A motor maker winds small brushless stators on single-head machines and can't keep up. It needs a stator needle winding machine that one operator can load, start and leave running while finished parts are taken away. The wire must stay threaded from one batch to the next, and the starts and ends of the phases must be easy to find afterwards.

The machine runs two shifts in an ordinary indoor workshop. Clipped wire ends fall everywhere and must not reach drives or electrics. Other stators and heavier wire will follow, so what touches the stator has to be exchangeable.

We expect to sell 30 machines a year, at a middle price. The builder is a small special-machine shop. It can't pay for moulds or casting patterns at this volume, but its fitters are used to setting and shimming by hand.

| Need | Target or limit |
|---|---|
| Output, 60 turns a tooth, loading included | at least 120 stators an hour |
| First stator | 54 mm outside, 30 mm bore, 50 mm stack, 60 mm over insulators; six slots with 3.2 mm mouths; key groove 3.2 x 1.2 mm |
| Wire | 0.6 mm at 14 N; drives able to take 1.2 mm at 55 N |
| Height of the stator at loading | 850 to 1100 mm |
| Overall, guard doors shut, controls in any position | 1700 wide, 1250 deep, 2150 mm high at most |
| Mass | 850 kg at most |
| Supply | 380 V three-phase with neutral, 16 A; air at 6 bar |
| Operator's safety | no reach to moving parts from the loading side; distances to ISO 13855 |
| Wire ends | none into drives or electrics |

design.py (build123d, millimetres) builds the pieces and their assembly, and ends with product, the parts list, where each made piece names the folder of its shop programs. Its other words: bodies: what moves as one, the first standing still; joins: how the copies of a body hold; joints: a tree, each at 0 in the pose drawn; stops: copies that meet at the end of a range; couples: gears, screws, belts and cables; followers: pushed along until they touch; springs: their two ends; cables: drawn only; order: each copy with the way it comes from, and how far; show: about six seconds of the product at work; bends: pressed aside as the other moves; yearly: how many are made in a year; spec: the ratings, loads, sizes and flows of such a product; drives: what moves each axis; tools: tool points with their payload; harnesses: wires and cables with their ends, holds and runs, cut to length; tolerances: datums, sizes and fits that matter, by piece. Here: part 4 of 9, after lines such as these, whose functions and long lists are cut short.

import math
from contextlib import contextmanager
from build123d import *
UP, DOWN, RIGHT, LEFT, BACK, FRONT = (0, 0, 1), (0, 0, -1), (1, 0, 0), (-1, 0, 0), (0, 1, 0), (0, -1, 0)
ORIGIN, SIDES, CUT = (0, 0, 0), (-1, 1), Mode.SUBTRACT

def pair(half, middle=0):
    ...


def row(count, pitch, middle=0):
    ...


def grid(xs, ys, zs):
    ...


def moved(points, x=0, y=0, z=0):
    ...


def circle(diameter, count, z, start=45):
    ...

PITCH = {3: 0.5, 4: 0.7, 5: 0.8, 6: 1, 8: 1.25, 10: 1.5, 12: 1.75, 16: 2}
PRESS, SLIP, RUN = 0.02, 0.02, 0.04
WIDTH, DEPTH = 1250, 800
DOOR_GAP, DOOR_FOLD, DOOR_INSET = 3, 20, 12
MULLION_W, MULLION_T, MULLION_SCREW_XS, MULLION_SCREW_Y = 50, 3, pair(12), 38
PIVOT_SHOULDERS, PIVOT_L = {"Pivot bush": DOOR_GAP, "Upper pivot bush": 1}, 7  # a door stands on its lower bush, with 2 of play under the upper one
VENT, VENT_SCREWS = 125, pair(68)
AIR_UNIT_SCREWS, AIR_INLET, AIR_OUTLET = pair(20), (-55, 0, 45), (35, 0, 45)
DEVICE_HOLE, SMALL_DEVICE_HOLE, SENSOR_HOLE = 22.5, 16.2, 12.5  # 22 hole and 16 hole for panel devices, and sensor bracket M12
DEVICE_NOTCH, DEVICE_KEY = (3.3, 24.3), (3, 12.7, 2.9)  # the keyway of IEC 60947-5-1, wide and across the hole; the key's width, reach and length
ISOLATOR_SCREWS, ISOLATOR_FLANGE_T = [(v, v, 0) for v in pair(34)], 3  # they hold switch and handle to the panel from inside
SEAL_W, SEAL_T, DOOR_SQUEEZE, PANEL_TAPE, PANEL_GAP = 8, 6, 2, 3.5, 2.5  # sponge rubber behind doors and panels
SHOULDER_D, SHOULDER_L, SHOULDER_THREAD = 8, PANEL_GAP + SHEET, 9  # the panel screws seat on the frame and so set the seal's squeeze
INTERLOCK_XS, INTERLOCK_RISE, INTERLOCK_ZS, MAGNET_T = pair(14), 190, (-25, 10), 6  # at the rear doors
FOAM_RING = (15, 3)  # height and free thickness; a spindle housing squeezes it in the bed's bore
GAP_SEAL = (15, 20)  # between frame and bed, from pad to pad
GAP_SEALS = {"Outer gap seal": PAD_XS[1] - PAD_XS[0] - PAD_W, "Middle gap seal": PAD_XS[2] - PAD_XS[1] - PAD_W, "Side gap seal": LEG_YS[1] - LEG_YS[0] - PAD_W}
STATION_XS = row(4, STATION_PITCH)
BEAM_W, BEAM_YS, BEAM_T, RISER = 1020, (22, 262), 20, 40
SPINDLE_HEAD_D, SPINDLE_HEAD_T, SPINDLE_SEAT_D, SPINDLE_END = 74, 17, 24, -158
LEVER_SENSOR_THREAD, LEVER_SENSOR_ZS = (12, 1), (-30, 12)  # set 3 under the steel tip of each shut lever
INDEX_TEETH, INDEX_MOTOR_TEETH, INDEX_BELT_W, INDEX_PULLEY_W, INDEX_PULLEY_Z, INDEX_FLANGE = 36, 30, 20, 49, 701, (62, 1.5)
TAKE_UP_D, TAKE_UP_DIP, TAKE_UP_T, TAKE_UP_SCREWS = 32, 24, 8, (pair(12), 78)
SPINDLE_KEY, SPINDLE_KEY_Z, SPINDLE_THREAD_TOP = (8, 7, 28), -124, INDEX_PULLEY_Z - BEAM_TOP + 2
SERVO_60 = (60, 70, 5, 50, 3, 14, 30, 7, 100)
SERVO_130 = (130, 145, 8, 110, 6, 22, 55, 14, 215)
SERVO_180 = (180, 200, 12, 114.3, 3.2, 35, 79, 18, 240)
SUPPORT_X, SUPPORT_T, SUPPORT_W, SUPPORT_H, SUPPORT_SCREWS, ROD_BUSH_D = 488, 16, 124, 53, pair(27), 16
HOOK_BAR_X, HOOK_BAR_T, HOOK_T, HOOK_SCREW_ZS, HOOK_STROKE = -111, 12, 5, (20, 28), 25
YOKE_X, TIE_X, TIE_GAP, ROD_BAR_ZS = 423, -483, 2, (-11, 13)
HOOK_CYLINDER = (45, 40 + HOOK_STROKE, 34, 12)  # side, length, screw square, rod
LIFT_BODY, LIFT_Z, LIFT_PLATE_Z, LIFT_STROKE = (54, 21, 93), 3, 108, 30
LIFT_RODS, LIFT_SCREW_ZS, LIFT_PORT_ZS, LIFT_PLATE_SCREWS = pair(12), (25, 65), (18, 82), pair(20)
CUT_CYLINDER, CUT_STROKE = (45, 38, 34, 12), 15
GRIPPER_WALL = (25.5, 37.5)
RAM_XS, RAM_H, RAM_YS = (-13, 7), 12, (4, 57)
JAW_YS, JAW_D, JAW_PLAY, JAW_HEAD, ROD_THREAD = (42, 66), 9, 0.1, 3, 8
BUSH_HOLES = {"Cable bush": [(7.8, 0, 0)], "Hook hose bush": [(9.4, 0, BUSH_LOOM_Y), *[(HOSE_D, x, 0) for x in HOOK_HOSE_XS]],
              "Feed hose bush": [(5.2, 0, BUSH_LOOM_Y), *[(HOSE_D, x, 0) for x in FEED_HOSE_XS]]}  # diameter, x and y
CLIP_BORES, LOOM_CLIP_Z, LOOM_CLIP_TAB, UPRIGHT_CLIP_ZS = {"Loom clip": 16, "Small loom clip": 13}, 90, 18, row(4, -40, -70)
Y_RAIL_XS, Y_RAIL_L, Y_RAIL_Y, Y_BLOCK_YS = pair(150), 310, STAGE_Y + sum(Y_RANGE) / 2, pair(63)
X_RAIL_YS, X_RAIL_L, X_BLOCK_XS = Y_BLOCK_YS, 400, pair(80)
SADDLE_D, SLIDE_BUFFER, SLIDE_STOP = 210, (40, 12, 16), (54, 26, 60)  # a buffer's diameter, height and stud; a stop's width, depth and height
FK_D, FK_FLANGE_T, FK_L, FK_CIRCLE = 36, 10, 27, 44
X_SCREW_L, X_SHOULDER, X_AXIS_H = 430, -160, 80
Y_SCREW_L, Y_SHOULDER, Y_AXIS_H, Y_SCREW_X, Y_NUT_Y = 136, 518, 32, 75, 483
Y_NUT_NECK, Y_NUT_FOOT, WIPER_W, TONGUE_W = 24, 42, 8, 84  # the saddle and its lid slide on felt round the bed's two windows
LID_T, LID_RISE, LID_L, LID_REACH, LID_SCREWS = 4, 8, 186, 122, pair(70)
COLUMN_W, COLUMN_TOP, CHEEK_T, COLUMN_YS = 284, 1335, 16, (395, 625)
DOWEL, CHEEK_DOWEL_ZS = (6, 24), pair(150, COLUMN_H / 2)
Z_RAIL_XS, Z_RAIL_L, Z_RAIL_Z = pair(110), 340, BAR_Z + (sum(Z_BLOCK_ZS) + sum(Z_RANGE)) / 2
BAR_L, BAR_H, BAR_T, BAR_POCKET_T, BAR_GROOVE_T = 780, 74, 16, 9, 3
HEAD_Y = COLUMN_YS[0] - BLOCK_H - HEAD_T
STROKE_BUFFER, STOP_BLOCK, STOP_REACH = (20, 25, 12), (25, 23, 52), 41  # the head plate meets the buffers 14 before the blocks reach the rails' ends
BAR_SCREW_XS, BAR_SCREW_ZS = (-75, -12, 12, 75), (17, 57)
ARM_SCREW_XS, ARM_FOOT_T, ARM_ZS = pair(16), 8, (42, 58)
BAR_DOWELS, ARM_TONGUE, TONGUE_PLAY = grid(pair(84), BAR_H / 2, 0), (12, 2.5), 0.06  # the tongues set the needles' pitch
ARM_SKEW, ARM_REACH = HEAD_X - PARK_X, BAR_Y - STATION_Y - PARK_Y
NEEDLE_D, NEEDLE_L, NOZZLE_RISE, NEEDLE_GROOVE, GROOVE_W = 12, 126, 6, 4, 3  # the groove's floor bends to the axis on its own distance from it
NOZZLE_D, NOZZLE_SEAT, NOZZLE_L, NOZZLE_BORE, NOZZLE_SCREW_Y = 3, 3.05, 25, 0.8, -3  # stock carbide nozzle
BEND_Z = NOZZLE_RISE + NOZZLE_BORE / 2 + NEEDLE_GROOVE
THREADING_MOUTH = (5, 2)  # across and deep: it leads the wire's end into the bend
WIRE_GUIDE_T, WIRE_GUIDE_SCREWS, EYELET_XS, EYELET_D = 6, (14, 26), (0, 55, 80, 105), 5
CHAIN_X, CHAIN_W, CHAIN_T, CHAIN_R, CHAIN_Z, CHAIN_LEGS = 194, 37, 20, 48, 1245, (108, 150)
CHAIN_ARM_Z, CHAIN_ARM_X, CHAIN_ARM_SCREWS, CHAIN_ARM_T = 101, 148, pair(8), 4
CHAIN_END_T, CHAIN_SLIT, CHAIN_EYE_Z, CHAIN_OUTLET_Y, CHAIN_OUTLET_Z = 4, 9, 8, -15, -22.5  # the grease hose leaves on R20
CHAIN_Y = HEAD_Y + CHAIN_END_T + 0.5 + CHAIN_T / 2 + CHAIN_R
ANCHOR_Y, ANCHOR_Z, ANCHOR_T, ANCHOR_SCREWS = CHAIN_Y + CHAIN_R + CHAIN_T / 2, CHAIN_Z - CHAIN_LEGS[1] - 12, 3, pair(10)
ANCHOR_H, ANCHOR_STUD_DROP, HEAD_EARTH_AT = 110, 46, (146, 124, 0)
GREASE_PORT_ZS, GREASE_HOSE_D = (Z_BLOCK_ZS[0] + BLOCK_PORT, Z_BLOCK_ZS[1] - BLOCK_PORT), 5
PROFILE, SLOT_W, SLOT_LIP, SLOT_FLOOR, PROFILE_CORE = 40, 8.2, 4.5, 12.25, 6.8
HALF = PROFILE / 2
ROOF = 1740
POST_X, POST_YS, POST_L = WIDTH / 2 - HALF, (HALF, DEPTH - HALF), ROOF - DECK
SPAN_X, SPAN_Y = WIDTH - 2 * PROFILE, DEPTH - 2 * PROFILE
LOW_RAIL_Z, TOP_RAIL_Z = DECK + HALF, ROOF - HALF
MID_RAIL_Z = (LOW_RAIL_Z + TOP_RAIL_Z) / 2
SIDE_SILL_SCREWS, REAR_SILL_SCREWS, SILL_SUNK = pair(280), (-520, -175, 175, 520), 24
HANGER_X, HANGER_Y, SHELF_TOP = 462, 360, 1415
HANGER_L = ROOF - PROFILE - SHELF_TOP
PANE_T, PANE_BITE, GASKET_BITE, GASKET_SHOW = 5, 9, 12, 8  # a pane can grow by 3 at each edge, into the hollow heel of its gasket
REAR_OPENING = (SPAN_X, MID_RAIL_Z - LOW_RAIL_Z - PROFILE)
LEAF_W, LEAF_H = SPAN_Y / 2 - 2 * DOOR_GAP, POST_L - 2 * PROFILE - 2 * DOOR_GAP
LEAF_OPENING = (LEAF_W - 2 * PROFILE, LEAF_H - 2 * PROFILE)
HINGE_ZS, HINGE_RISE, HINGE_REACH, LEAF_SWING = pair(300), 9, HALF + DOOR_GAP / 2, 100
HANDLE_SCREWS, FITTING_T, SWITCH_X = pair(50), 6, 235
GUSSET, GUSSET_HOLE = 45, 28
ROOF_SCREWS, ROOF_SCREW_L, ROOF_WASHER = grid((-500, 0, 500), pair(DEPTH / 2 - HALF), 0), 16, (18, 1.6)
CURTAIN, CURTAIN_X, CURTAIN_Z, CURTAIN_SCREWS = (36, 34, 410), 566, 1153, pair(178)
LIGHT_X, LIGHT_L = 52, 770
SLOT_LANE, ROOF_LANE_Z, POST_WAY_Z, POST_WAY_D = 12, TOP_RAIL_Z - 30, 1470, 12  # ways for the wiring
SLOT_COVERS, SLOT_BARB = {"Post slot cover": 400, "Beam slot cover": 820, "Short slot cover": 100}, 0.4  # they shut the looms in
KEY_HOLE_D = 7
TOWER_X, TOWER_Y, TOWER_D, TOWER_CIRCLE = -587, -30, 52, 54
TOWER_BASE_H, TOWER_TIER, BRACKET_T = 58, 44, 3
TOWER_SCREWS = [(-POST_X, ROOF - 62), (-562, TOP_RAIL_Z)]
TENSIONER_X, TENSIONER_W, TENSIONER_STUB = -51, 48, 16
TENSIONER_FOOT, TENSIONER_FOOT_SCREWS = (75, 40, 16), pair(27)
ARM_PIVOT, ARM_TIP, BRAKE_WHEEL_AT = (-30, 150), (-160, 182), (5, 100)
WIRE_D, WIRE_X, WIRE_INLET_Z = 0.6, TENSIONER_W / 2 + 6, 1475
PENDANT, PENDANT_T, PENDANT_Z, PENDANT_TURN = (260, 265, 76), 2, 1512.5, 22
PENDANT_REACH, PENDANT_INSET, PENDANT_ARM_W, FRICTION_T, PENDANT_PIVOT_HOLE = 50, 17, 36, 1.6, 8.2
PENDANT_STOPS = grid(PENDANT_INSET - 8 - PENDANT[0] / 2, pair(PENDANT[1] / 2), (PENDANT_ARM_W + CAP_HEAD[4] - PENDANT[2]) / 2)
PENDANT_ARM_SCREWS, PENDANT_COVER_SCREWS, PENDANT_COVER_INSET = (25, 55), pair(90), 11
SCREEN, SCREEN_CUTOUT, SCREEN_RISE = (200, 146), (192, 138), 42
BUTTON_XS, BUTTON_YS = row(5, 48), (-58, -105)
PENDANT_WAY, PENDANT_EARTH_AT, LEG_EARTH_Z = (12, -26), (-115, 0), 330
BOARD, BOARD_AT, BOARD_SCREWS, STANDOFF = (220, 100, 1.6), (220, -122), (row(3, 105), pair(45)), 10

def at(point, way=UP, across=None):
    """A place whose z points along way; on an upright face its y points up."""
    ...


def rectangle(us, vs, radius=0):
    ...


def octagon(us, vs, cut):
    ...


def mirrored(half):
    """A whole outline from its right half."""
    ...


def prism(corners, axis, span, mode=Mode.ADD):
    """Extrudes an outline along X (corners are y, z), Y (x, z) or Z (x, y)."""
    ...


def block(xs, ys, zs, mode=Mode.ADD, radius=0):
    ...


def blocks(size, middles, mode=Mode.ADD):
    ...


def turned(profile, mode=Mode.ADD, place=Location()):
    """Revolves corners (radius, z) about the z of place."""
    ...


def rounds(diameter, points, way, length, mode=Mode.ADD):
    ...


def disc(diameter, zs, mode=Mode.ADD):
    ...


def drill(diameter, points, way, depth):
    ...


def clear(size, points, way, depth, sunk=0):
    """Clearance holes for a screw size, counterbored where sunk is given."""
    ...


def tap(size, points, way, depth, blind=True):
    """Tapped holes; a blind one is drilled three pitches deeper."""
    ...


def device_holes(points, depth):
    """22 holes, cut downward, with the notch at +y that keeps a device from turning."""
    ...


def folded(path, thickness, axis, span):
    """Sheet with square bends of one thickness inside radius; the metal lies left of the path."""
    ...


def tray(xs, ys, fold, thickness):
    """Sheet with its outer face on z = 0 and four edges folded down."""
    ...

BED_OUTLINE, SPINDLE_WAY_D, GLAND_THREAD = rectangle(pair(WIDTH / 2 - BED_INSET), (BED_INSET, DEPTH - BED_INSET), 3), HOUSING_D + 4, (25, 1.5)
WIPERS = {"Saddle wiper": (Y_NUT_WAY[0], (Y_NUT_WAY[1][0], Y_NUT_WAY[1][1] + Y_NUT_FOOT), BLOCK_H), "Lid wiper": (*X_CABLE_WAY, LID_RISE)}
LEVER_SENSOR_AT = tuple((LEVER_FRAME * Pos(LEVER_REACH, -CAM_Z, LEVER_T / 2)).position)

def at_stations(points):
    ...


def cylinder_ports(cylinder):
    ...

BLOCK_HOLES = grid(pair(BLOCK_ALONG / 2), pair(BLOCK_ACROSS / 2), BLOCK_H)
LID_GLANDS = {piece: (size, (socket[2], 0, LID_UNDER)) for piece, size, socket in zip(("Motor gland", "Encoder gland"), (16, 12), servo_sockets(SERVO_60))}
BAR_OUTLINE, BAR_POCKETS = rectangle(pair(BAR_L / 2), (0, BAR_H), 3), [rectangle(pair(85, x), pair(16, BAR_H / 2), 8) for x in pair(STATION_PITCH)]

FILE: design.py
def make_needle_bar():
    with BuildPart() as piece:
        prism(BAR_OUTLINE, "Z", (-BAR_T, 0))
        for pocket in BAR_POCKETS:
            prism(pocket, "Z", (-BAR_POCKET_T, 0), CUT)
        for x in STATION_XS:
            block(pair(ARM_TONGUE[0] / 2, x), (0, BAR_H), (-BAR_GROOVE_T, 0), CUT)
        clear(6, grid(BAR_SCREW_XS, BAR_SCREW_ZS, 0), DOWN, BAR_T, 7)
        drill(DOWEL[0], BAR_DOWELS, DOWN, BAR_T)
        tap(5, [p for x in STATION_XS for p in moved(grid(ARM_SCREW_XS, BAR_SCREW_ZS, 0), x)], DOWN, BAR_T, False)
    return piece.part


def make_needle_arm():
    x, y, middle = -ARM_SKEW, -ARM_REACH, sum(ARM_ZS) / 2
    with BuildPart() as piece:
        block(pair(23), (-ARM_FOOT_T, 0), (8, BAR_H - 8))
        block(pair((ARM_TONGUE[0] - TONGUE_PLAY) / 2), (0, ARM_TONGUE[1]), (8, BAR_H - 8))
        prism([*mirrored([(7, -ARM_FOOT_T, 4.5), (23, -ARM_FOOT_T), (23, 0)]), (-7, -45, 20), (x - 11, y + 10, 8), (x - 11, y - 13, 5), (7, y - 13, 5)], "Z", ARM_ZS)
        clear(5, grid(ARM_SCREW_XS, 0, BAR_SCREW_ZS), FRONT, ARM_FOOT_T)
        drill(NEEDLE_D, [(x, y, ARM_ZS[0])], UP, ARM_ZS[1] - ARM_ZS[0])
        tap(5, [(x, y, middle)], FRONT, 13, False)
        tap(3, moved(grid(WIRE_GUIDE_SCREWS, 0, ARM_ZS[1]), x, y), DOWN, 8)
    return piece.part


def make_needle():
    """The wire runs down the polished groove in its back, which bends on R4 into line with the nozzle's bore; the flat sets its direction."""
    radius, path = (NEEDLE_D - SLIP) / 2, NEEDLE_GROOVE + GROOVE_W / 2
    with BuildPart() as piece:
        turned([(0, 0), (radius, 0, 1), (radius, NEEDLE_L - 0.5), (radius - 0.5, NEEDLE_L), (0, NEEDLE_L)])
        with BuildSketch(Plane.XY.offset(BEND_Z), mode=Mode.PRIVATE) as groove:
            with Locations((0, NEEDLE_GROOVE + NEEDLE_D / 2)):
                SlotOverall(NEEDLE_D, GROOVE_W, rotation=90)
        extrude(groove.sketch, NEEDLE_L, mode=CUT)
        revolve(groove.sketch, Axis((0, 0, BEND_Z), LEFT), 90, mode=CUT)
        with Locations(at((0, 0, BEND_Z - path), FRONT)):
            Sphere(GROOVE_W / 2, 0, 90, align=(Align.CENTER, Align.CENTER, Align.MIN), mode=CUT)
        drill(THREADING_MOUTH[0], [(0, radius, BEND_Z - path)], FRONT, THREADING_MOUTH[1])
        block(pair(radius), (-radius, -5.5), (NEEDLE_L - 14, NEEDLE_L - 2), CUT)
        drill(NOZZLE_SEAT, [(0, -radius, NOZZLE_RISE)], BACK, radius)
        tap(3, [(0, NOZZLE_SCREW_Y, 0)], UP, NOZZLE_RISE, False)
    return piece.part


def make_nozzle():  # both mouths are polished trumpets
    bore = NOZZLE_BORE / 2
    with BuildPart() as piece:
        turned([(bore, 0, 0.8), (NOZZLE_D / 2, 0), (NOZZLE_D / 2, 6.5), (1, 7.5), (1, NOZZLE_L, 0.1), (bore, NOZZLE_L, 0.48)])
    return piece.part


def make_wire_guide():
    with BuildPart() as piece:
        block((-10, 116), (-6, 11), (0, WIRE_GUIDE_T), radius=3)
        drill(EYELET_D, grid(EYELET_XS, NEEDLE_GROOVE + 1, 0), UP, WIRE_GUIDE_T)
        clear(3, grid(WIRE_GUIDE_SCREWS, 0, 0), UP, WIRE_GUIDE_T)
    return piece.part


def make_eyelet():
    radius = EYELET_D / 2 - 0.03
    with BuildPart() as piece:
        turned([(1, -WIRE_GUIDE_T, 0.6), (radius, -WIRE_GUIDE_T), (radius, 0), (4, 0), (4, 2, 0.8), (1, 2, 1)])
    return piece.part


def make_chain_arm():
    with BuildPart() as piece:
        block((-8, 72), pair(14.5), (0, CHAIN_ARM_T), radius=2)
        clear(4, grid((0, CHAIN_X - CHAIN_ARM_X), CHAIN_ARM_SCREWS, 0), UP, CHAIN_ARM_T)
    return piece.part


def chain_eye(ys, y, z):
    """The strain relief on a chain's end."""
    block(pair(4), ys, pair(4, z))
    drill(GREASE_HOSE_D, [(0, y, z - 4)], UP, 8)


def make_energy_chain():
    def band(grow, half, radius=CHAIN_R):
        outer, inner = radius + grow, radius - grow
        front, back = CHAIN_LEGS
        return [(-outer, -front), (-inner, -front), (-inner, inner, inner - 0.1), (inner, inner, inner - 0.1), (inner, -back), (outer, -back), (outer, outer, outer - 0.1), (-outer, outer, outer - 0.1)], "X", pair(half)

    outer = CHAIN_R + CHAIN_T / 2
    links = [Pos(0, -outer, -z) for z in range(10, CHAIN_LEGS[0] - 30, 20)] + [Pos(0, outer, -z) for z in range(10, CHAIN_LEGS[1] - 10, 20)]
    links += [Rot(angle, 0, 0) * Pos(0, outer, 0) for angle in row(8, 22.5, 90)]
    with BuildPart() as piece:
        prism(*band(CHAIN_T / 2, CHAIN_W / 2))
        prism(*band(CHAIN_T / 2 - 2.5, CHAIN_W / 2 - 5), CUT)
        blocks((CHAIN_W - 12, 7, 9), links, CUT)
        prism(*band(3, CHAIN_SLIT / 2, outer), CUT)  # the lines are pressed in between its split bars
        block(pair(CHAIN_W / 2), (outer - 2.5, outer), (-CHAIN_LEGS[1] - 22, -CHAIN_LEGS[1]))
        chain_eye((CHAIN_R - 4, outer), CHAIN_R, ANCHOR_Z - CHAIN_Z)
        clear(4, grid(ANCHOR_SCREWS, outer, ANCHOR_Z - CHAIN_Z), FRONT, 2.5)
    return piece.part


def make_chain_end():  # the bracket at the chain's moving end
    half, middle, (front, back) = CHAIN_W / 2 + 0.3, CHAIN_Y - CHAIN_R - HEAD_Y, pair(2.5, CHAIN_OUTLET_Y)
    with BuildPart() as piece:
        prism(mirrored([(half + 2.5, 0), (half + 2.5, middle + CHAIN_T / 2), (half, middle + CHAIN_T / 2), (half, CHAIN_END_T)]), "Z", pair(14))
        chain_eye((0, middle + 4), middle, CHAIN_EYE_Z)
        prism([(0, 0), (0, -15), (front, -15), (front, CHAIN_OUTLET_Z - 4), (back, CHAIN_OUTLET_Z - 4), (back, -19), (CHAIN_END_T, -16), (CHAIN_END_T, 0)], "X", pair(4))
        drill(GREASE_HOSE_D, [(0, back, CHAIN_OUTLET_Z)], FRONT, back - front)
        drill(4, grid(0, 0, CHAIN_ARM_SCREWS), BACK, CHAIN_END_T + 2)
    return piece.part


def make_chain_anchor():  # its lower M5 takes the grease nipple on the left and the earth screw on the right
    reach = CHAIN_X - COLUMN_W / 2
    with BuildPart() as piece:
        folded([(0, 28), (0, 0), (reach + CHAIN_W / 2, 0)], ANCHOR_T, "Z", pair(ANCHOR_H / 2))
        clear(4, grid(0, 18, ANCHOR_SCREWS), RIGHT, ANCHOR_T)
        tap(4, moved(grid(ANCHOR_SCREWS, 0, 0), reach), BACK, ANCHOR_T, False)
        tap(5, grid(reach, 0, pair(ANCHOR_STUD_DROP)), BACK, ANCHOR_T, False)
    return piece.part


# ---------------------------------------------------------------- Guard


def profile(length, tapped=True):
    """40 x 40 profile with four slots I8, along z about its middle; its core is tapped M8 at both ends."""
    lip, floor = HALF - SLOT_LIP, HALF - SLOT_FLOOR
    with BuildSketch() as sketch:
        RectangleRounded(PROFILE, PROFILE, 3)
        with PolarLocations(0, 4):
            Polygon(*mirrored([(4.5, floor), (10, floor + 5.5), (10, lip), (SLOT_W / 2, lip), (SLOT_W / 2, HALF)]), align=None, mode=CUT)
        with GridLocations(30, 30, 2, 2):
            Rectangle(6, 6, mode=CUT)
        Circle(PROFILE_CORE / 2, mode=CUT)
    extrude(sketch.sketch, length / 2, both=True)
    if tapped:
        drill(8, grid(0, 0, (-length / 2, length / 2 - 20)), UP, 20)


def key_holes(zs, way=RIGHT):
    """Holes through which a key reaches the screw heads in the far slot."""
    drill(KEY_HOLE_D, [(-HALF * way[0], -HALF * way[1], z) for z in zs], way, PROFILE)


def make_front_post():
    with BuildPart() as piece:
        profile(POST_L, False)
        key_holes([POST_L / 2 - HALF])
        drill(POST_WAY_D, [(-HALF, 0, POST_WAY_Z - MID_RAIL_Z)], RIGHT, PROFILE)  # the pendant's loom passes
        key_holes(pair(POST_L / 2 - HALF), BACK)
    return piece.part


def make_rear_post():
    with BuildPart() as piece:
        profile(POST_L, False)
        key_holes([0, *pair(POST_L / 2 - HALF)])
        key_holes(pair(POST_L / 2 - HALF), BACK)
    return piece.part


def make_long_rail():
    with BuildPart() as piece:
        profile(SPAN_X)
    return piece.part


def make_roof_beam():
    with BuildPart() as piece:
        profile(SPAN_X)
        key_holes(pair(HANGER_X), BACK)
    return piece.part


def make_side_rail():
    with BuildPart() as piece:
        profile(SPAN_Y)
        key_holes([HANGER_Y - DEPTH / 2])
    return piece.part


def sill(length, screws):
    with BuildPart() as piece:
        profile(length)
        clear(6, grid(0, HALF, screws), FRONT, PROFILE, SILL_SUNK)
    return piece.part


def make_side_sill():
    return sill(SPAN_Y, SIDE_SILL_SCREWS)


def make_rear_sill():
    return sill(SPAN_X, REAR_SILL_SCREWS)


def make_hanger():
    with BuildPart() as piece:
        profile(HANGER_L)
    return piece.part


def make_tensioner_rail():
    with BuildPart() as piece:
        profile(2 * HANGER_X + PROFILE, False)
        key_holes(pair(HANGER_X), BACK)
    return piece.part


def make_door_stile():
    with BuildPart() as piece:
        profile(LEAF_H, False)
        key_holes(pair(LEAF_H / 2 - HALF))
    return piece.part


def make_door_rail():
    with BuildPart() as piece:
        profile(LEAF_OPENING[0])
    return piece.part


def pane(opening):
    """Lies against the outer lips of the slots; z = 0 is their middle."""
    prism(octagon(pair(opening[0] / 2 + PANE_BITE), pair(opening[1] / 2 + PANE_BITE), 2), "Z", (SLOT_W / 2 - PANE_T, SLOT_W / 2))


def make_door_pane():
    with BuildPart() as piece:
        pane(LEAF_OPENING)
    return piece.part


def make_lower_rear_pane():
    with BuildPart() as piece:
        pane(REAR_OPENING)
    return piece.part


WIRE_INLETS = [(-(x + TENSIONER_X + WIRE_X), WIRE_INLET_Z - (MID_RAIL_Z + TOP_RAIL_Z) / 2, SLOT_W / 2) for x in STATION_XS]


def make_upper_rear_pane():
    with BuildPart() as piece:
        pane(REAR_OPENING)
        drill(EYELET_D, WIRE_INLETS, DOWN, PANE_T)
    return piece.part


def make_glazing_strip(opening):
    with BuildPart() as piece:
        for bite, z, mode in ((GASKET_BITE, -SLOT_W / 2, Mode.ADD), (PANE_BITE, SLOT_W / 2 - PANE_T, CUT), (-GASKET_SHOW, -SLOT_W / 2, CUT)):
            block(pair(opening[0] / 2 + bite), pair(opening[1] / 2 + bite), (z, SLOT_W / 2), mode)
    return piece.part


def make_slot_cover(length):
    """Snaps into slot I8; z = 0 is the profile's face and x runs along the slot"""
    half = SLOT_W / 2
    with BuildPart() as piece:
        barb = [(half, -SLOT_LIP), (half + SLOT_BARB, -SLOT_LIP), (half - 0.2, -SLOT_LIP - 1.3), (half - 0.7, -SLOT_LIP - 1.3)]
        prism(mirrored([(half, 0), *barb, (half - 0.7, -1)]), "X", pair(length / 2))
    return piece.part


def make_roof_pane():
    with BuildPart() as piece:
        block(pair(WIDTH / 2 - 8), pair(DEPTH / 2 - 8), (0, PANE_T), radius=5)
        drill(8, ROOF_SCREWS, UP, PANE_T)
    return piece.part


def make_gusset():
    """Die-cast corner bracket; its legs lie along +x and +y."""
    with BuildPart() as piece:
        prism([(0, 0), (GUSSET, 0), (GUSSET, FITTING_T + 1), (FITTING_T + 1, GUSSET), (0, GUSSET)], "Z", pair(18))
        block((FITTING_T, GUSSET), (FITTING_T, GUSSET), pair(14.5), CUT)
        clear(6, [(GUSSET_HOLE, 0, 0)], BACK, FITTING_T)
        clear(6, [(0, GUSSET_HOLE, 0)], RIGHT, FITTING_T)
    return piece.part


def hinge_leaf(side, knuckles):
    """The pin lies along y, HINGE_RISE above the profiles' faces."""
    block(sorted((side * 8, side * 36)), pair(24), (0, FITTING_T), radius=3)
    for low, high in knuckles:
        rounds(14, [(0, low, HINGE_RISE)], BACK, high - low)
        block(sorted((side * 2, side * 12)), (low, high), (1, FITTING_T))
    blocks((8, 6, 3), grid(side * HINGE_REACH, pair(18), 0))
    clear(6, [(side * HINGE_REACH, 0, 0)], UP, FITTING_T)


def make_fixed_hinge_leaf():
    with BuildPart() as piece:
        hinge_leaf(-1, [(-21, -10), (10, 21)])
        block((-13, 0), pair(9), (0, FITTING_T), CUT)
        rounds(6, [(0, -10, HINGE_RISE)], BACK, 20)
    return piece.part


def make_moving_hinge_leaf():
    with BuildPart() as piece:
        hinge_leaf(1, [pair(9.95)])
        blocks((8, 16, HINGE_RISE), [Pos(0, 0, HINGE_RISE) * Rot(0, LEAF_SWING, 0) * Pos(-4, 0, -HINGE_RISE / 2)])  # this nose meets the post
        drill(6.1, [(0, -10, HINGE_RISE)], BACK, 20)
    return piece.part


def make_door_handle():
    with BuildPart() as piece:
        prism([(-60, 0), (-40, 0), (-40, 28, 10), (40, 28, 10), (40, 0), (60, 0), (60, 40, 18), (-60, 40, 18)], "X", pair(10))
        clear(6, grid(0, HANDLE_SCREWS, 40), DOWN, 40, 40 - FITTING_T)
    return piece.part


def make_door_switch():  # hangs from the roof rail and stops the door
    with BuildPart() as piece:
        block(pair(13), (-45, 14), (0, 14), radius=3)
        clear(6, [(0, 0, 14)], DOWN, 14, 14 - FITTING_T)
    return piece.part


def make_switch_actuator():
    with BuildPart() as piece:
        block(pair(13), pair(16), (0, 14), radius=3)
        clear(6, [(0, 0, 14)], DOWN, 14, 14 - FITTING_T)
    return piece.part


def make_light_curtain():
    """Its back is z = 0 and its window faces +x."""
    wide, deep, long = CURTAIN
    with BuildPart() as piece:
        prism(rectangle(pair(wide / 2), (0, deep), 4), "Y", pair(long / 2 - 6))
        block((wide / 2 - 1, wide / 2), pair(long / 2 - 14), pair(8, deep / 2), CUT)
        drill(4, grid(0, CURTAIN_SCREWS, 0), UP, 8)
    return piece.part


def make_curtain_cap():
    with BuildPart() as piece:
        prism(rectangle(pair(CURTAIN[0] / 2), (0, CURTAIN[1]), 4), "Y", pair(3))
    return piece.part


def make_curtain_bracket():
    with BuildPart() as piece:
        block((-11, POST_X - CURTAIN_X + 11), pair(10), (0, BRACKET_T), radius=4)
        clear(6, [ORIGIN], UP, BRACKET_T)
        clear(4, [(POST_X - CURTAIN_X, 0, 0)], UP, BRACKET_T)
    return piece.part


def make_tube_light():
    with BuildPart() as piece:
        block(pair(LIGHT_L / 2 + 20), pair(10), (0, BRACKET_T))
        block(pair(LIGHT_L / 2), pair(17), (0, 16))
        blocks((14, 30, 30), grid(pair(LIGHT_L / 2 - 7), 0, 31))
        rounds(26, [(7 - LIGHT_L / 2, 0, 31)], RIGHT, LIGHT_L - 14)
        clear(6, grid(pair(LIGHT_L / 2 + 11), 0, 0), UP, BRACKET_T)
    return piece.part

def make_tower_bracket():
    """Its origin lies on the post's face, at the top of the shelf and in line with the lamp."""
    with BuildPart() as piece:
        folded([(0, -88), (0, 0), (TOWER_Y - 34, 0)], BRACKET_T, "X", pair(37))
        prism([(4, -88), (37, -88), (37, -42)], "Y", (-BRACKET_T, 0), CUT)
        clear(6, [(x - TOWER_X, 0, z - ROOF - PANE_T) for x, z in TOWER_SCREWS], FRONT, BRACKET_T)
        drill(POST_WAY_D, [(0, TOWER_Y, 0)], DOWN, BRACKET_T)
        tap(4, moved(circle(TOWER_CIRCLE, 3, 0, 30), y=TOWER_Y), DOWN, BRACKET_T, False)
    return piece.part


def tower_bayonet(z, mode=Mode.ADD):  # couples a tier to the one below
    turned([(0, z - 8), (19, z - 8), (19, z - 5), (17, z - 5), (17, z), (0, z)], mode)


def make_tower_base():
    with BuildPart() as piece:
        turned([(6.5, 0), (35, 0), (35, 4), (11, 4, 4), (11, 24), (TOWER_D / 2, 29, 4), (TOWER_D / 2, TOWER_BASE_H), (0, TOWER_BASE_H), (0, 20), (6.5, 20)])
        clear(4, circle(TOWER_CIRCLE, 3, 0, 30), UP, 4)
        tower_bayonet(TOWER_BASE_H, CUT)
    return piece.part


def make_tower_tier(top=False):
    with BuildPart() as piece:
        turned([(0, 0), (TOWER_D / 2, 0, 1), (TOWER_D / 2, TOWER_TIER, 8 if top else 1), (0, TOWER_TIER)])
        tower_bayonet(0)
        if not top:
            tower_bayonet(TOWER_TIER, CUT)
    return piece.part


# ---------------------------------------------------------------- Tensioners


def make_tensioner_foot():
    wide, deep, high = TENSIONER_FOOT
    with BuildPart() as piece:
        block(pair(wide / 2), pair(deep / 2), (0, high), radius=2)
        disc(TENSIONER_STUB + 0.05, (0, high), CUT)
        clear(6, grid(TENSIONER_FOOT_SCREWS, 0, high), DOWN, high, high - FITTING_T)
        tap(5, [(0, 0, high / 2)], FRONT, deep / 2, False)
    return piece.part


def make_tensioner_housing():
    half = TENSIONER_W / 2
    with BuildPart() as piece:
        prism([(-35, 30, 4), (35, 30, 4), (45, 45, 4), (45, 183, 14), (-55, 183, 8), (-55, 45, 4)], "X", pair(half))
        fillet(piece.faces().filter_by(Axis.X).edges(), 2.5)
        disc(TENSIONER_STUB, (0, TENSIONER_FOOT[2]))
        disc(32, (TENSIONER_FOOT[2], 30))
        for y, z, across in ((28, WIRE_INLET_Z - SHELF_TOP, 20), (-36, 62, 18)):  # felt pads and idler
            turned([(0, 0), (3, 0), (3, 2), (across / 2, 2), (across / 2 - 2, 6), (across / 2, 10), (3, 10), (3, 15), (0, 15)], place=at((half, y, z), RIGHT))
        drill(6.1, [(half, *ARM_PIVOT)], LEFT, 15)
        drill(10.2, [(half - 15, *ARM_PIVOT)], RIGHT, 3.1)
        turned([(0, 0), (8, 0), (8, 2), (27, 2), (23, 6), (27, 10), (5, 10), (5, 24), (0, 24)], place=at((half, *BRAKE_WHEEL_AT), RIGHT))  # brake wheel
        drill(12, [(-half, *BRAKE_WHEEL_AT)], RIGHT, 16)
    return piece.part


def make_tensioner_dial():
    with BuildPart() as piece:
        turned([(0, -15), (6, -15), (6, 0), (22, 0), (22, 4), (15, 5), (14, 11, 2), (4, 11), (4, 14), (0, 14)])
    return piece.part


def make_tensioner_window():
    with BuildPart() as piece:
        block(pair(5), pair(12), (0, 1), radius=2)
    return piece.part


def make_tensioner_arm():
    """Its shaft lies along z, and the rod with the tip pulley along x."""
    long = math.dist(ARM_PIVOT, ARM_TIP)
    with BuildPart() as piece:
        disc(6, (-14.9, 1))
        disc(10, (-14.9, -12))  # the collar keeps it in the housing
        disc(14, (1, 10))
        rounds(3, [(0, 0, 6)], RIGHT, long)
        turned([(0, 1), (10, 1), (7.5, 6), (10, 11), (0, 11)], place=Pos(long, 0, 0))
    return piece.part


# ---------------------------------------------------------------- Pendant and buttons


def make_pendant_arm():
    with BuildPart() as piece:
        folded([(0, -70), (0, BRACKET_T), (-PENDANT_REACH, BRACKET_T)], BRACKET_T, "X", pair(PENDANT_ARM_W / 2))
        rounds(PENDANT_ARM_W, [(0, -PENDANT_REACH, 0)], UP, BRACKET_T)
        clear(6, [(0, 0, -z) for z in PENDANT_ARM_SCREWS], FRONT, BRACKET_T)
        drill(PENDANT_PIVOT_HOLE, [(0, -PENDANT_REACH, 0)], UP, BRACKET_T)
    return piece.part


def make_pendant_box():
    wide, high, deep = PENDANT
    with BuildPart() as piece:
        tray(pair(wide / 2), pair(high / 2), deep, PENDANT_T)
        block(pair(SCREEN_CUTOUT[0] / 2), pair(SCREEN_CUTOUT[1] / 2, SCREEN_RISE), (-PENDANT_T, 0), CUT, 1)
        device_holes(grid(BUTTON_XS[:3] + BUTTON_XS[4:], BUTTON_YS, 0), PENDANT_T)
        drill(SMALL_DEVICE_HOLE, grid(BUTTON_XS[3], BUTTON_YS, 0), DOWN, PENDANT_T)
        drill(PENDANT_PIVOT_HOLE, [(PENDANT_INSET - wide / 2, -high / 2, -deep / 2)], BACK, high)
        clear(4, PENDANT_STOPS[:1], BACK, high)
        clear(4, grid(-wide / 2, PENDANT_COVER_SCREWS, PENDANT_COVER_INSET - deep), RIGHT, wide)
    return piece.part


def make_pendant_cover():
    half = PENDANT[0] / 2 - PENDANT_T
    with BuildPart() as piece:
        folded([(half, -18), (half, 0), (-half, 0), (-half, -18)], PENDANT_T, "Y", pair(PENDANT[1] / 2 - PENDANT_T - 0.5))
        tap(4, grid(-half, PENDANT_COVER_SCREWS, -PENDANT_COVER_INSET), RIGHT, 2 * half, False)
        drill(SMALL_DEVICE_HOLE, [(PENDANT_WAY[0], -PENDANT_WAY[1], 0)], DOWN, PENDANT_T)
    return piece.part


def make_touch_panel():
    with BuildPart() as piece:
        block(pair(SCREEN[0] / 2), pair(SCREEN[1] / 2), (0, 6), radius=5)
        chamfer(piece.edges().group_by(Axis.Z)[-1], 2)
        block(pair(SCREEN_CUTOUT[0] / 2 - 0.5), pair(SCREEN_CUTOUT[1] / 2 - 0.5), (-30, 0), radius=2)
        block(pair(78), pair(46), (4, 6), CUT)
        drill(4, grid(pair(SCREEN_CUTOUT[0] / 2 - 10), 0, -30), UP, 8)
    return piece.part


def make_touch_screen():
    with BuildPart() as piece:
        block(pair(78), pair(46), (4, 5))
    return piece.part


def make_panel_clamp():
    with BuildPart() as piece:
        folded([(-7, -32), (14, -32), (14, -PENDANT_T)], 2, "Y", pair(20))
        clear(4, [(0, 0, -32)], UP, 2)
    return piece.part


def button_terminals(size):
    return grid(row(4, 2.5), 0.34 * size, -35)


def device_barrel(size=22):
    """22 device or 16 device: the threaded barrel and contact block behind the panel's face at z = 0."""
    disc(size, (-14, 0))
    if size == 22:
        block(pair(DEVICE_KEY[0] / 2), (0, DEVICE_KEY[1]), (-DEVICE_KEY[2], 0))
    block(pair(0.34 * size), pair(0.34 * size), (-40, -14))
    blocks((1.8, 1, 3), button_terminals(size), CUT)


def make_push_button():
    with BuildPart() as piece:
        turned([(0, 0), (14.5, 0), (14.5, 8, 2), (11.5, 8), (11.5, 6), (11, 6), (11, 10, 2), (0, 10)])
        device_barrel()
    return piece.part


def make_selector_switch():
    with BuildPart() as piece:
        turned([(0, 0), (14.5, 0), (14.5, 8, 2), (0, 8)])
        block(pair(3.5), pair(12), (8, 22), radius=2)
        device_barrel()
    return piece.part


def make_small_button():
    with BuildPart() as piece:
        turned([(0, 0), (11, 0), (11, 6, 1.5), (7, 6), (7, 10, 1.5), (0, 10)])
        device_barrel(16)
    return piece.part


def make_emergency_stop():
    with BuildPart() as piece:
        turned([(0, 0), (14.5, 0), (14.5, 12), (11, 12), (11, 19), (19, 21), (19, 33, 6), (0, 35)])
        device_barrel()
    return piece.part


def make_legend_plate():
    with BuildPart() as piece:
        block(pair(15), (-15, 26), (0, 1), radius=3)
        device_holes([(0, 0, 1)], 1)
    return piece.part


def make_stop_collar():
    with BuildPart() as piece:
        disc(54, (0, 1))
        device_holes([(0, 0, 1)], 1)
    return piece.part


def make_device_nut():  # its recess clears the device's key
    with BuildPart() as piece:
        turned([(13.2, 0), (15, 0), (15, 6), (11, 6), (11, 1.5), (13.2, 1.5)])
    return piece.part


# ---------------------------------------------------------------- Parts list

PIECES = {}
WHITE, NICKEL, BLACKENED, ANODISED, AMBER = "#dfe2e6 paint", "nickel", "blackened steel", "aluminium", "#a8914a clear plastic"
BLACK, GREY, YELLOW, RED, GREEN = "black plastic", "grey plastic", "#e8bc28 plastic", "#d8232f plastic", "#2e9c5a plastic"


def made(material, finish, *names, **more):
    for name in names:
        PIECES[name] = {"folder": name.lower().replace(" ", "_").replace("-", "_"), "material": material, "finish": finish, **more}


def bought(name, what, material, finish, grams, *threads, **more):
    PIECES[name] = {"bought": what, "material": material, "finish": finish, "grams": grams, **more}
    if threads:
        PIECES[name]["threads"] = [thread for some in threads for thread in some]


def female(size, points, way, depth, pitch=None, male=False):
    return [{"male": male, "d": size, "pitch": pitch or PITCH[size], "from": p, "to": tuple(Vector(p) + Vector(way) * depth)} for p in points]


def male(size, zs, pitch=None):
    return female(size, [(0, 0, zs[0])], UP, zs[1] - zs[0], pitch, True)


STEEL, ALUMINIUM, STAINLESS = "mild steel S235", "aluminium 6061-T6", "stainless steel 304"
made(STEEL, WHITE, "Leg", "Long tube", "Side tube", "Cross tube", "Foot plate", "Bed pad", "Plate upright")
made("steel DC01", WHITE, "Floor pan", "Plain door", "Lock door", "Mullion", "Left panel", "Right panel", "Belt guard", "Pendant box", "Pendant cover")
made("galvanised steel DX51D", "zinc steel", "Mounting plate", "Apron arm", "Chain anchor", "Button cover", "Tie bar", "Mullion shim")
made(STAINLESS, "stainless steel", "Table cover", "Beam fascia", "Wire hook", "Guide cover", "Curtain bracket", "Tower bracket", "Pendant arm")
made("stainless steel 303", "stainless steel", "Tray pin")
made(STEEL, BLACKENED, "Bed plate", "Riser bar", "Index motor plate", "Motor pillar", "Saddle", "Cross table", "Column wall", "Rail bar", "Jack block", "Idler cap",
     "X tail block", "Y tail block", "X nut housing", "Y nut housing", "Cam post", "Take-up slide", "Bearing spacer", "Stop block", "Slide stop")
made(STEEL, "steel", "X nut shim", "Y nut shim")
made(STEEL, BLACKENED, "Cable lid", threads=[thread for size, spot in LID_GLANDS.values() for thread in female(size, [spot], UP, LID_T, 1.5)])
made(STEEL, NICKEL, "Column cheek")
made(STEEL, NICKEL, "Station plate", threads=female(LEVER_SENSOR_THREAD[0], at_stations([LEVER_SENSOR_AT]), DOWN, BEAM_T, LEVER_SENSOR_THREAD[1]))
made(STEEL, "#e8303a paint", "Clamp lever")
made("steel C45", NICKEL, "Spindle housing", "Idler stud")
made("alloy steel 42CrMo4", "steel", "Spindle", threads=male(20, (SPINDLE_END, SPINDLE_THREAD_TOP), 1))
made("alloy steel 42CrMo4", "steel", "Stator nest", "Clamp sleeve", "Clamp cam", "Needle", "Cutter ram")
made("tool steel O1", "steel", "Cutter guide", "Cutter blade", "Gripper jaw")
made("hardened shaft steel", "steel", "Hook rod")
made(ALUMINIUM, ANODISED, "Wire ring", "Rod support", "Rod end support", "Hook bar", "Rod yoke", "Rod tie", "Gripper foot", "Gripper bracket", "Head plate", "Needle bar", "Needle arm",
     "Wire guide", "Belt block", "Belt clamp", "Chain arm", "Tensioner foot")
made(ALUMINIUM, "black anodised aluminium", "X motor bracket", "Y motor bracket")
made("aluminium 5052-H32", ANODISED, "Rating plate")
made("aluminium 6063-T6", ANODISED, "Front post", "Rear post", "Long rail", "Roof beam", "Side rail", "Side sill", "Rear sill", "Hanger", "Tensioner rail", "Door stile", "Door rail",
     "Air bar")
made("PC", AMBER, "Door pane", "Lower rear pane", "Upper rear pane", "Roof pane")
made("brass C360", "brass", *PIVOT_SHOULDERS)
made("spring steel", "steel", "Clamp spring", "Jaw spring")
made("rubber NBR", "black rubber", "Hose grommet")
made("FR4", "green plastic", "Interface board")

for name, what, servo, grams, shaft_grams in (
    ("Stroke motor", "AC servo motor 180 flange 3 kW 400 V 19 N m 1500 rpm with absolute encoder and 25 N m brake", SERVO_180, 21100, 900),
    ("Index motor", "AC servo motor 130 flange 3 kW 400 V 14.3 N m 2000 rpm with absolute encoder", SERVO_130, 11400, 290),
    ("Laying motor", "AC servo motor 60 flange 400 W 230 V 1.27 N m 3000 rpm with absolute encoder", SERVO_60, 1220, 85),
):
    bought(f"{name} case", what, ALUMINIUM, "black paint", grams)
    bought(f"{name} shaft", what, "steel C45", "steel", shaft_grams)
for name, what, grams in (("Lift cylinder", "twin-rod air cylinder 16 x 30 with reed switches", 280), ("Cut cylinder", "compact air cylinder 32 x 15 with reed switches", 150),
                          ("Hook cylinder", "compact air cylinder 32 x 25 with reed switches", 230)):
    cylinder = {"Cut cylinder": CUT_CYLINDER, "Hook cylinder": HOOK_CYLINDER}.get(name)
    ports = female(5, grid(cylinder[0] / 2, 0, cylinder_ports(cylinder)), LEFT, 5) if cylinder else female(5, grid(-LIFT_BODY[0] / 2, 0, LIFT_PORT_ZS), RIGHT, 5)
    bought(name, what, ALUMINIUM, ANODISED, grams, ports)
CUT_ROD_OUT, HOOK_ROD_OUT = GRIPPER_WALL[1] - GRIPPER_WALL[0] + RAM_YS[0], SUPPORT_X + SUPPORT_T / 2 - YOKE_X - HOOK_BAR_T / 2
bought("Lift piston rod", PIECES["Lift cylinder"]["bought"], "steel C45", "steel", 100, female(4, grid(LIFT_PLATE_SCREWS, 0, LIFT_PLATE_Z), DOWN, 8))
bought("Cut piston rod", PIECES["Cut cylinder"]["bought"], "steel C45", "chrome", 55, male(8, (CUT_ROD_OUT, CUT_ROD_OUT + ROD_THREAD)))
bought("Hook piston rod", PIECES["Hook cylinder"]["bought"], "steel C45", "chrome", 95, male(8, (HOOK_ROD_OUT, HOOK_ROD_OUT + ROD_THREAD)))
bought("Air elbow", "speed control elbow M5, push-in 4", "brass C360", "white plastic", 8, male(5, (-4, 0)))
bought("Hose fitting", "straight fitting M5, push-in 4", "brass C360", NICKEL, 4, male(5, (-4, 0)))
bought("Air unit", "air service unit G1/4: lockable dump valve, filter, regulator, gauge and pressure switch", ALUMINIUM, "dark grey paint", 700,
       female(4, grid(AIR_UNIT_SCREWS, 0, 0), UP, 10), female(13.16, [AIR_INLET], RIGHT, 13, 1.337), female(13.16, [AIR_OUTLET], LEFT, 13, 1.337))
bought("Air fitting", "straight fitting G1/4, push-in 8", "brass C360", NICKEL, 20, male(13.16, (-8, 0), 1.337))
bought("Air bulkhead", "bulkhead union M16, push-in 8", "brass C360", NICKEL, 35, male(16, (-22, 0), 1))
bought("Valve manifold", "valve manifold: soft-start dump valve, two 5/3 solenoid valves with exhaust centre and a regulator at 2 bar on one port, and one with closed centre "
       "on a normally open twin bleed valve piloted from the inlet, 24 V 2.5 W each", ALUMINIUM, ANODISED, 1450)

for axis, length in (("X", X_RAIL_L), ("Y", Y_RAIL_L), ("Z", Z_RAIL_L)):
    bought(f"{axis} rail", f"profile rail size 20, {length} long", "bearing steel 100Cr6", "steel", round(2.2 * length))
bought("Rail block", "square block for profile rail size 20, with wipers and grease nipple", "bearing steel 100Cr6", "steel", 300, female(5, BLOCK_HOLES, DOWN, 7))
for axis, length in (("X", X_SCREW_L), ("Y", Y_SCREW_L)):
    bought(f"{axis} screw", f"ball screw 16 x 5, {length} long, preloaded", "bearing steel 100Cr6", "steel", round(1.45 * length + 45), male(12, (FK_L + 1, 36), 1))
    bought(f"{axis} nut", PIECES[f"{axis} screw"]["bought"], "bearing steel 100Cr6", "steel", 190)
bought("Support unit", "ball screw support FK 12 with angular contact bearings 7001", "steel C45", BLACKENED, 190)
bought("Support inner ring", PIECES["Support unit"]["bought"], "bearing steel 100Cr6", "steel", 35)
bought("Screw locknut", "bearing locknut M12 x 1", "steel C45", BLACKENED, 12, female(12, [ORIGIN], UP, 8, 1))
bought("Coupling", "disc coupling 32 x 35, clamp hubs 10 and 14", ALUMINIUM, ANODISED, 55)
bought("Slide buffer", "polyurethane buffer 40 x 12, 90 Shore A, stud M8", "rubber PU", "black rubber", 30, male(8, (-SLIDE_BUFFER[2], 0)))
bought("Stroke buffer", "polyurethane buffer 20 x 25, 90 Shore A, 14 J, stud M6", "rubber PU", "black rubber", 16, male(6, (-STROKE_BUFFER[2], 0)))
for name, number in (("Spindle", 6005), ("Tail", 6000), ("Idler", 6004)):
    PIECES[f"{name} bearing inner ring"] = {"bought": f"BEARING {number}"}
    PIECES[f"{name} bearing outer ring"] = {"bought": f"BEARING {number}"}
bought("Stroke pulley", "timing pulley 8M, 36 teeth, for 30 wide, keyed bore 35", ALUMINIUM, "brass", 600, female(5, [(0, SERVO_180[5] / 2, -6.5)], BACK, 12))
bought("Idler pulley", "timing pulley 8M, 36 teeth, for 30 wide, no flanges, bore 42", ALUMINIUM, "black anodised aluminium", 470)
bought("Stroke belt", "timing belt 888-8M-30", "rubber CR", "black rubber", 150)
bought("Spindle pulley", "timing pulley 5MGT, 36 teeth, for two belts, three flanges, keyed bore 24", ALUMINIUM, ANODISED, 260)
bought("Index motor pulley", "timing pulley 5MGT, 30 teeth, for two belts, no flanges, keyed bore 22", "steel C45", BLACKENED, 430, female(5, [(0, SERVO_130[5] / 2, INDEX_PULLEY_W / 2)], BACK, 10))
bought("Index belt", f"timing belt 575-5MGT-{INDEX_BELT_W}", "rubber CR", "black rubber", 47)  # it pulls 280 N at the rated torque, half of what it may
bought("Link belt", f"timing belt 655-5MGT-{INDEX_BELT_W}", "rubber CR", "black rubber", 54)
bought("Take-up roller", "belt tension roller 32 x 48 on two sealed ball bearings, stud M8", "steel C45", "zinc steel", 200)
bought("Take-up stud", PIECES["Take-up roller"]["bought"], "steel C45", BLACKENED, 50, male(8, (0, TAKE_UP_T - 0.5)))
bought("Cam bush", "sintered bronze bush 8 x 10 x 12", "sintered bronze", "bronze", 2.5)
bought("Circlip", "circlip DIN 471 10 x 1", "spring steel", BLACKENED, 0.4, flexible=True)
bought("Grease distributor", "progressive grease distributor, four flange outlets with O-rings, screwed hose end DN2, 400 bar", STEEL, "zinc steel", 220)
bought("Grease nipple", "remote grease nipple DIN 71412 on a stud M5, screwed hose end DN2, 400 bar", STEEL, "zinc steel", 14, male(5, (-4, 0)))
bought("Spindle key", "parallel key DIN 6885 A 8 x 7 x 28", "steel C45", "steel", 11)
bought("Spindle nut", "self-locking shaft nut KM4, M20 x 1", "steel C45", BLACKENED, 20, female(20, [ORIGIN], DOWN, 6, 1))
bought("Rod bush", "sintered bronze bush 12 x 16 x 16", "sintered bronze", "bronze", 10)
bought("Lever grip", "soft push-on grip for flat bar 10 x 8", "TPE", "#e8303a plastic", 15)
bought("Nozzle", "carbide winding nozzle 0.8 x 2, shank 3, 25 long, radiused and polished mouths", "tungsten carbide", "steel", 1.4)  # 20 N on its tip bends it with 460 MPa
bought("Eyelet", "flanged ceramic eyelet 5 x 2", "alumina", "white plastic", 0.6)
bought("Energy chain", "energy chain 15 x 27, R48, with split bars", "PA6-GF30", "dark grey plastic", 145)
bought("Chain end", "end bracket with strain relief for energy chain 15 x 27", "PA6-GF30", "dark grey plastic", 11, female(4, grid(0, 0, CHAIN_ARM_SCREWS), BACK, CHAIN_END_T))
bought("Lever sensor", "inductive sensor M12, short, range 8, PNP, 24 V", "brass C360", NICKEL, 18, male(LEVER_SENSOR_THREAD[0], (LEVER_SENSOR_ZS[0], 0), LEVER_SENSOR_THREAD[1]))

bought("Levelling foot", "levelling foot M16 x 80, base 90", STEEL, "zinc steel", 750, male(16, (43, 125)))
bought("Foot pad", PIECES["Levelling foot"]["bought"], "rubber PU", "#e8742a plastic", 50)
bought("Lock body", "cabinet lock with lever handle, quarter turn", "zinc", "chrome", 90, male(22, (-20, 0), 1.5))
bought("Lock handle", PIECES["Lock body"]["bought"], "zinc", "chrome", 40, female(4, [(0, 0, -DOOR_FOLD - MULLION_T - 3)], UP, 10))
bought("Lock cam", "lock cam 48, square 7", STEEL, "zinc steel", 22)
bought("Filter fan", "filter fan 150, 24 V 7 W", "ABS", GREY, 450, female(4, grid(VENT_SCREWS, VENT_SCREWS, 0), UP, 8))
bought("Outlet filter", "outlet filter 150", "ABS", GREY, 160, female(4, grid(VENT_SCREWS, VENT_SCREWS, 0), UP, 8))
bought("Isolator handle", "padlockable main switch handle 88 with threaded inserts", "PA6", RED, 100, female(4, ISOLATOR_SCREWS, UP, 6.5))
bought("Isolator", "main switch 4-pole 400 V 32 A with earth terminal and front flange", "PA6-GF30", BLACK, 240)
for name, holes in BUSH_HOLES.items():
    bought(name, f"membrane grommet 40, pierced for {len(holes)}", "rubber EPDM", "black rubber", 11)
for name, size in CLIP_BORES.items():
    bought(name, f"P-clip {size}", STEEL, "zinc steel", 7)
for name, span in (("Cable gland", "13 to 18"), ("Mains gland", "9 to 14")):
    bought(name, f"cable gland M25 for {span}", "PA6", BLACK, 20, male(25, (-10, 0), 1.5))
bought("Panel screw", f"shoulder screw DIN 923 M6 x {SHOULDER_L:g}", STEEL, "zinc steel", 6, male(6, (-SHOULDER_L - SHOULDER_THREAD, -SHOULDER_L)))
bought("Tie mount", "self-adhesive cable tie mount 19 x 19", "PA6", "white plastic", 1)
for size, pitch in ((12, 1), (16, 1), (25, 1.5)):
    bought(f"Panel nut M{size}", f"panel nut M{size} x {pitch}", "zinc", "zinc steel", 6, female(size, [ORIGIN], UP, 5, pitch))
bought("Panel nut M22", "panel nut M22 x 1.5", "zinc", "zinc steel", 11, female(22, [(0, 0, 1.5)], UP, 4.5, 1.5))

RAIL_UNITS = {  # width, height, depth and poles; rail; places along it; rating; grams
    "Motion controller": ((170, 90, 85, 18), 0, [-88], "motion controller, 4 axes on EtherCAT, 24 in, 16 out, RS-485, 24 V 12 W", 650),
    "Power supply": ((63, 125, 115, 4), 0, [30], "power supply 230 V to 24 V 10 A", 1000),
    "Safety relay": ((22.5, 100, 115, 4), 0, [149, 172], "safety relay, two channels, monitored reset, two instant contacts and two delayed by 0.1 s, 24 V 2.5 W", 200),
    "Drive breaker": ((54, 85, 72, 3), 1, [-70, -130], "circuit breaker 3-pole C10 400 V", 350),
    "Control breaker": ((36, 85, 72, 2), 1, [170, -10], "circuit breaker 2-pole C6 230 V", 230),
    "Contactor": ((45, 80, 85, 4), 1, [110, 50], "contactor 4-pole 400 V 25 A with mirror contact, coil 24 V 5 W", 500),
    "Terminal strip": ((74, 70, 68, 13), 0, [100], "twin terminal blocks 13 x 2.5 mm2, bridged in two groups, with a 4 A fuse in each outgoing plus way", 155),
}
for name, (_, _, _, what, grams) in RAIL_UNITS.items():
    bought(name, what, "PC-ABS V0", "light grey plastic", grams)
bought("Servo drive 3 kW", "servo drive 400 V 3 kW with two-channel safe stop 1 (monitored ramp, 3 ms, PL d) and safe torque off, dynamic brake, inner braking resistor and 630 V screw terminals", "PC-ABS V0", "dark grey plastic", 2800)
bought("Servo drive 400 W", "servo drive 230 V 400 W with two-channel safe stop 1 (monitored ramp, 3 ms, PL d) and safe torque off", "PC-ABS V0", "dark grey plastic", 900)
bought("Braking resistor", "braking resistor 50 ohm 300 W with thermal switch", ALUMINIUM, ANODISED, 550)
bought("Mains filter", "mains filter 3-phase 400 V 20 A", STEEL, "zinc steel", 900)
bought("Filter terminals", PIECES["Mains filter"]["bought"], "PA6-GF30 V0", GREY, 200)
bought("Filter conductor", PIECES["Mains filter"]["bought"], "copper", "copper", 14)
bought("DIN rail", "DIN rail 35 x 7.5", STEEL, "zinc steel", 135)
bought("Wiring duct", "slotted wiring duct 40 x 80 for two chambers", "PVC", GREY, 380)
bought("Duct divider", "insulating divider for wiring duct 40", "PVC", GREY, 66)
bought("Duct lid", "lid for wiring duct 40", "PVC", GREY, 90)
bought("Earth bar", "earth bar, 11 ways", "brass C360", "brass", 77)
bought("Earth stud", "earthing weld stud M5 with lock washer and nut", STEEL, "steel", 5)
for size in (4, 5):
    bought(f"Earth screw M{size}", f"earthing screw M{size} x 8 with captive toothed lock washer", STEEL, "zinc steel", size - 2, male(size, (-8, 0)))
for name, size, span in (("Sensor gland", 12, "3 to 6"), ("Small gland", 16, "5 to 10")):
    bought(name, f"cable gland M{size} for {span}", "PA6", BLACK, 7, male(size, (-8, 0), 1.5))
    bought(f"Gland nut M{size}", f"locknut M{size} x 1.5 for cable gland", "PA6", BLACK, 2, female(size, [ORIGIN], UP, 5, 1.5))
for name, thick, what, grams in (("Door seal", SEAL_T, "door", 13), ("Panel seal", PANEL_TAPE, "side panel", 13)):
    bought(name, f"self-adhesive sponge rubber seal {SEAL_W} x {thick}, {what}", "foam", "black rubber", grams)
for name, length in GAP_SEALS.items():
    bought(name, f"self-adhesive sponge rubber strip {GAP_SEAL[0]} x {GAP_SEAL[1]}, {length:g} long", "foam", "black rubber", round(0.045 * length))
bought("Foam ring", f"self-adhesive sponge rubber strip {FOAM_RING[0]} x {FOAM_RING[1]}, {math.pi * SPINDLE_WAY_D:.0f} long", "foam", "black rubber", 1)
for name, (size, _) in LID_GLANDS.items():
    bought(name, f"cable gland M{size} with strain relief", "brass C360", NICKEL, size, male(size, (-8, 0), 1.5))
for name, (_, _, high) in WIPERS.items():
    bought(name, f"self-adhesive felt wiper strip {WIPER_W} x {high}", "felt", "grey felt", high)
for name, length in SLOT_COVERS.items():
    bought(name, f"cover strip for slot I8, {length} long", "PP", BLACK, round(0.014 * length, 1))
bought("Cabinet switch", "coded magnetic interlock switch M12, two contacts, 24 V", "PBT-GF30", BLACK, 15, male(12, (INTERLOCK_ZS[0], 0), 1))
bought("Door magnet", "coded magnet 14 x 6 for the interlock, self-adhesive", "PBT-GF30", BLACK, 4)
bought("Post grommet", "cable grommet 12 with strain relief", "rubber EPDM", "black rubber", 1)
bought("Post bush", "insulating cable bush 12 x 10", "PA6", BLACK, 1)
bought("Board spacer", "hexagon spacer M3 x 10, male-female", "brass C360", "brass", 2, male(3, (-5, 0)), female(3, [(0, 0, STANDOFF)], DOWN, 7))

bought("Slot nut", "slot nut I8 M6", STEEL, "zinc steel", 11, female(6, [(0, 0, -2)], DOWN, 8))
bought("Roof screw", f"button screw M6 x {ROOF_SCREW_L} with captive washer {ROOF_WASHER[0]}", STEEL, "zinc steel", 7, male(6, (-ROOF_SCREW_L, -ROOF_WASHER[1])))
bought("Gusset", "corner bracket for 40 profile", "aluminium A380", ANODISED, 55)
bought("Door gasket", "glazing strip for slot 8, door", "rubber EPDM", "black rubber", 90)
bought("Rear gasket", "glazing strip for slot 8, rear wall", "rubber EPDM", "black rubber", 140)
bought("Fixed hinge leaf", "hinge with stop for 40 profile", "zinc", "black paint", 70)
bought("Moving hinge leaf", PIECES["Fixed hinge leaf"]["bought"], "zinc", "black paint", 65)
bought("Door handle", "bow handle 100", "PA6-GF30", BLACK, 45)
bought("Door switch", "coded magnetic interlock switch with catch, 24 V", "PBT-GF30", BLACK, 40)
bought("Switch actuator", "coded magnet for the interlock", "PBT-GF30", BLACK, 20)
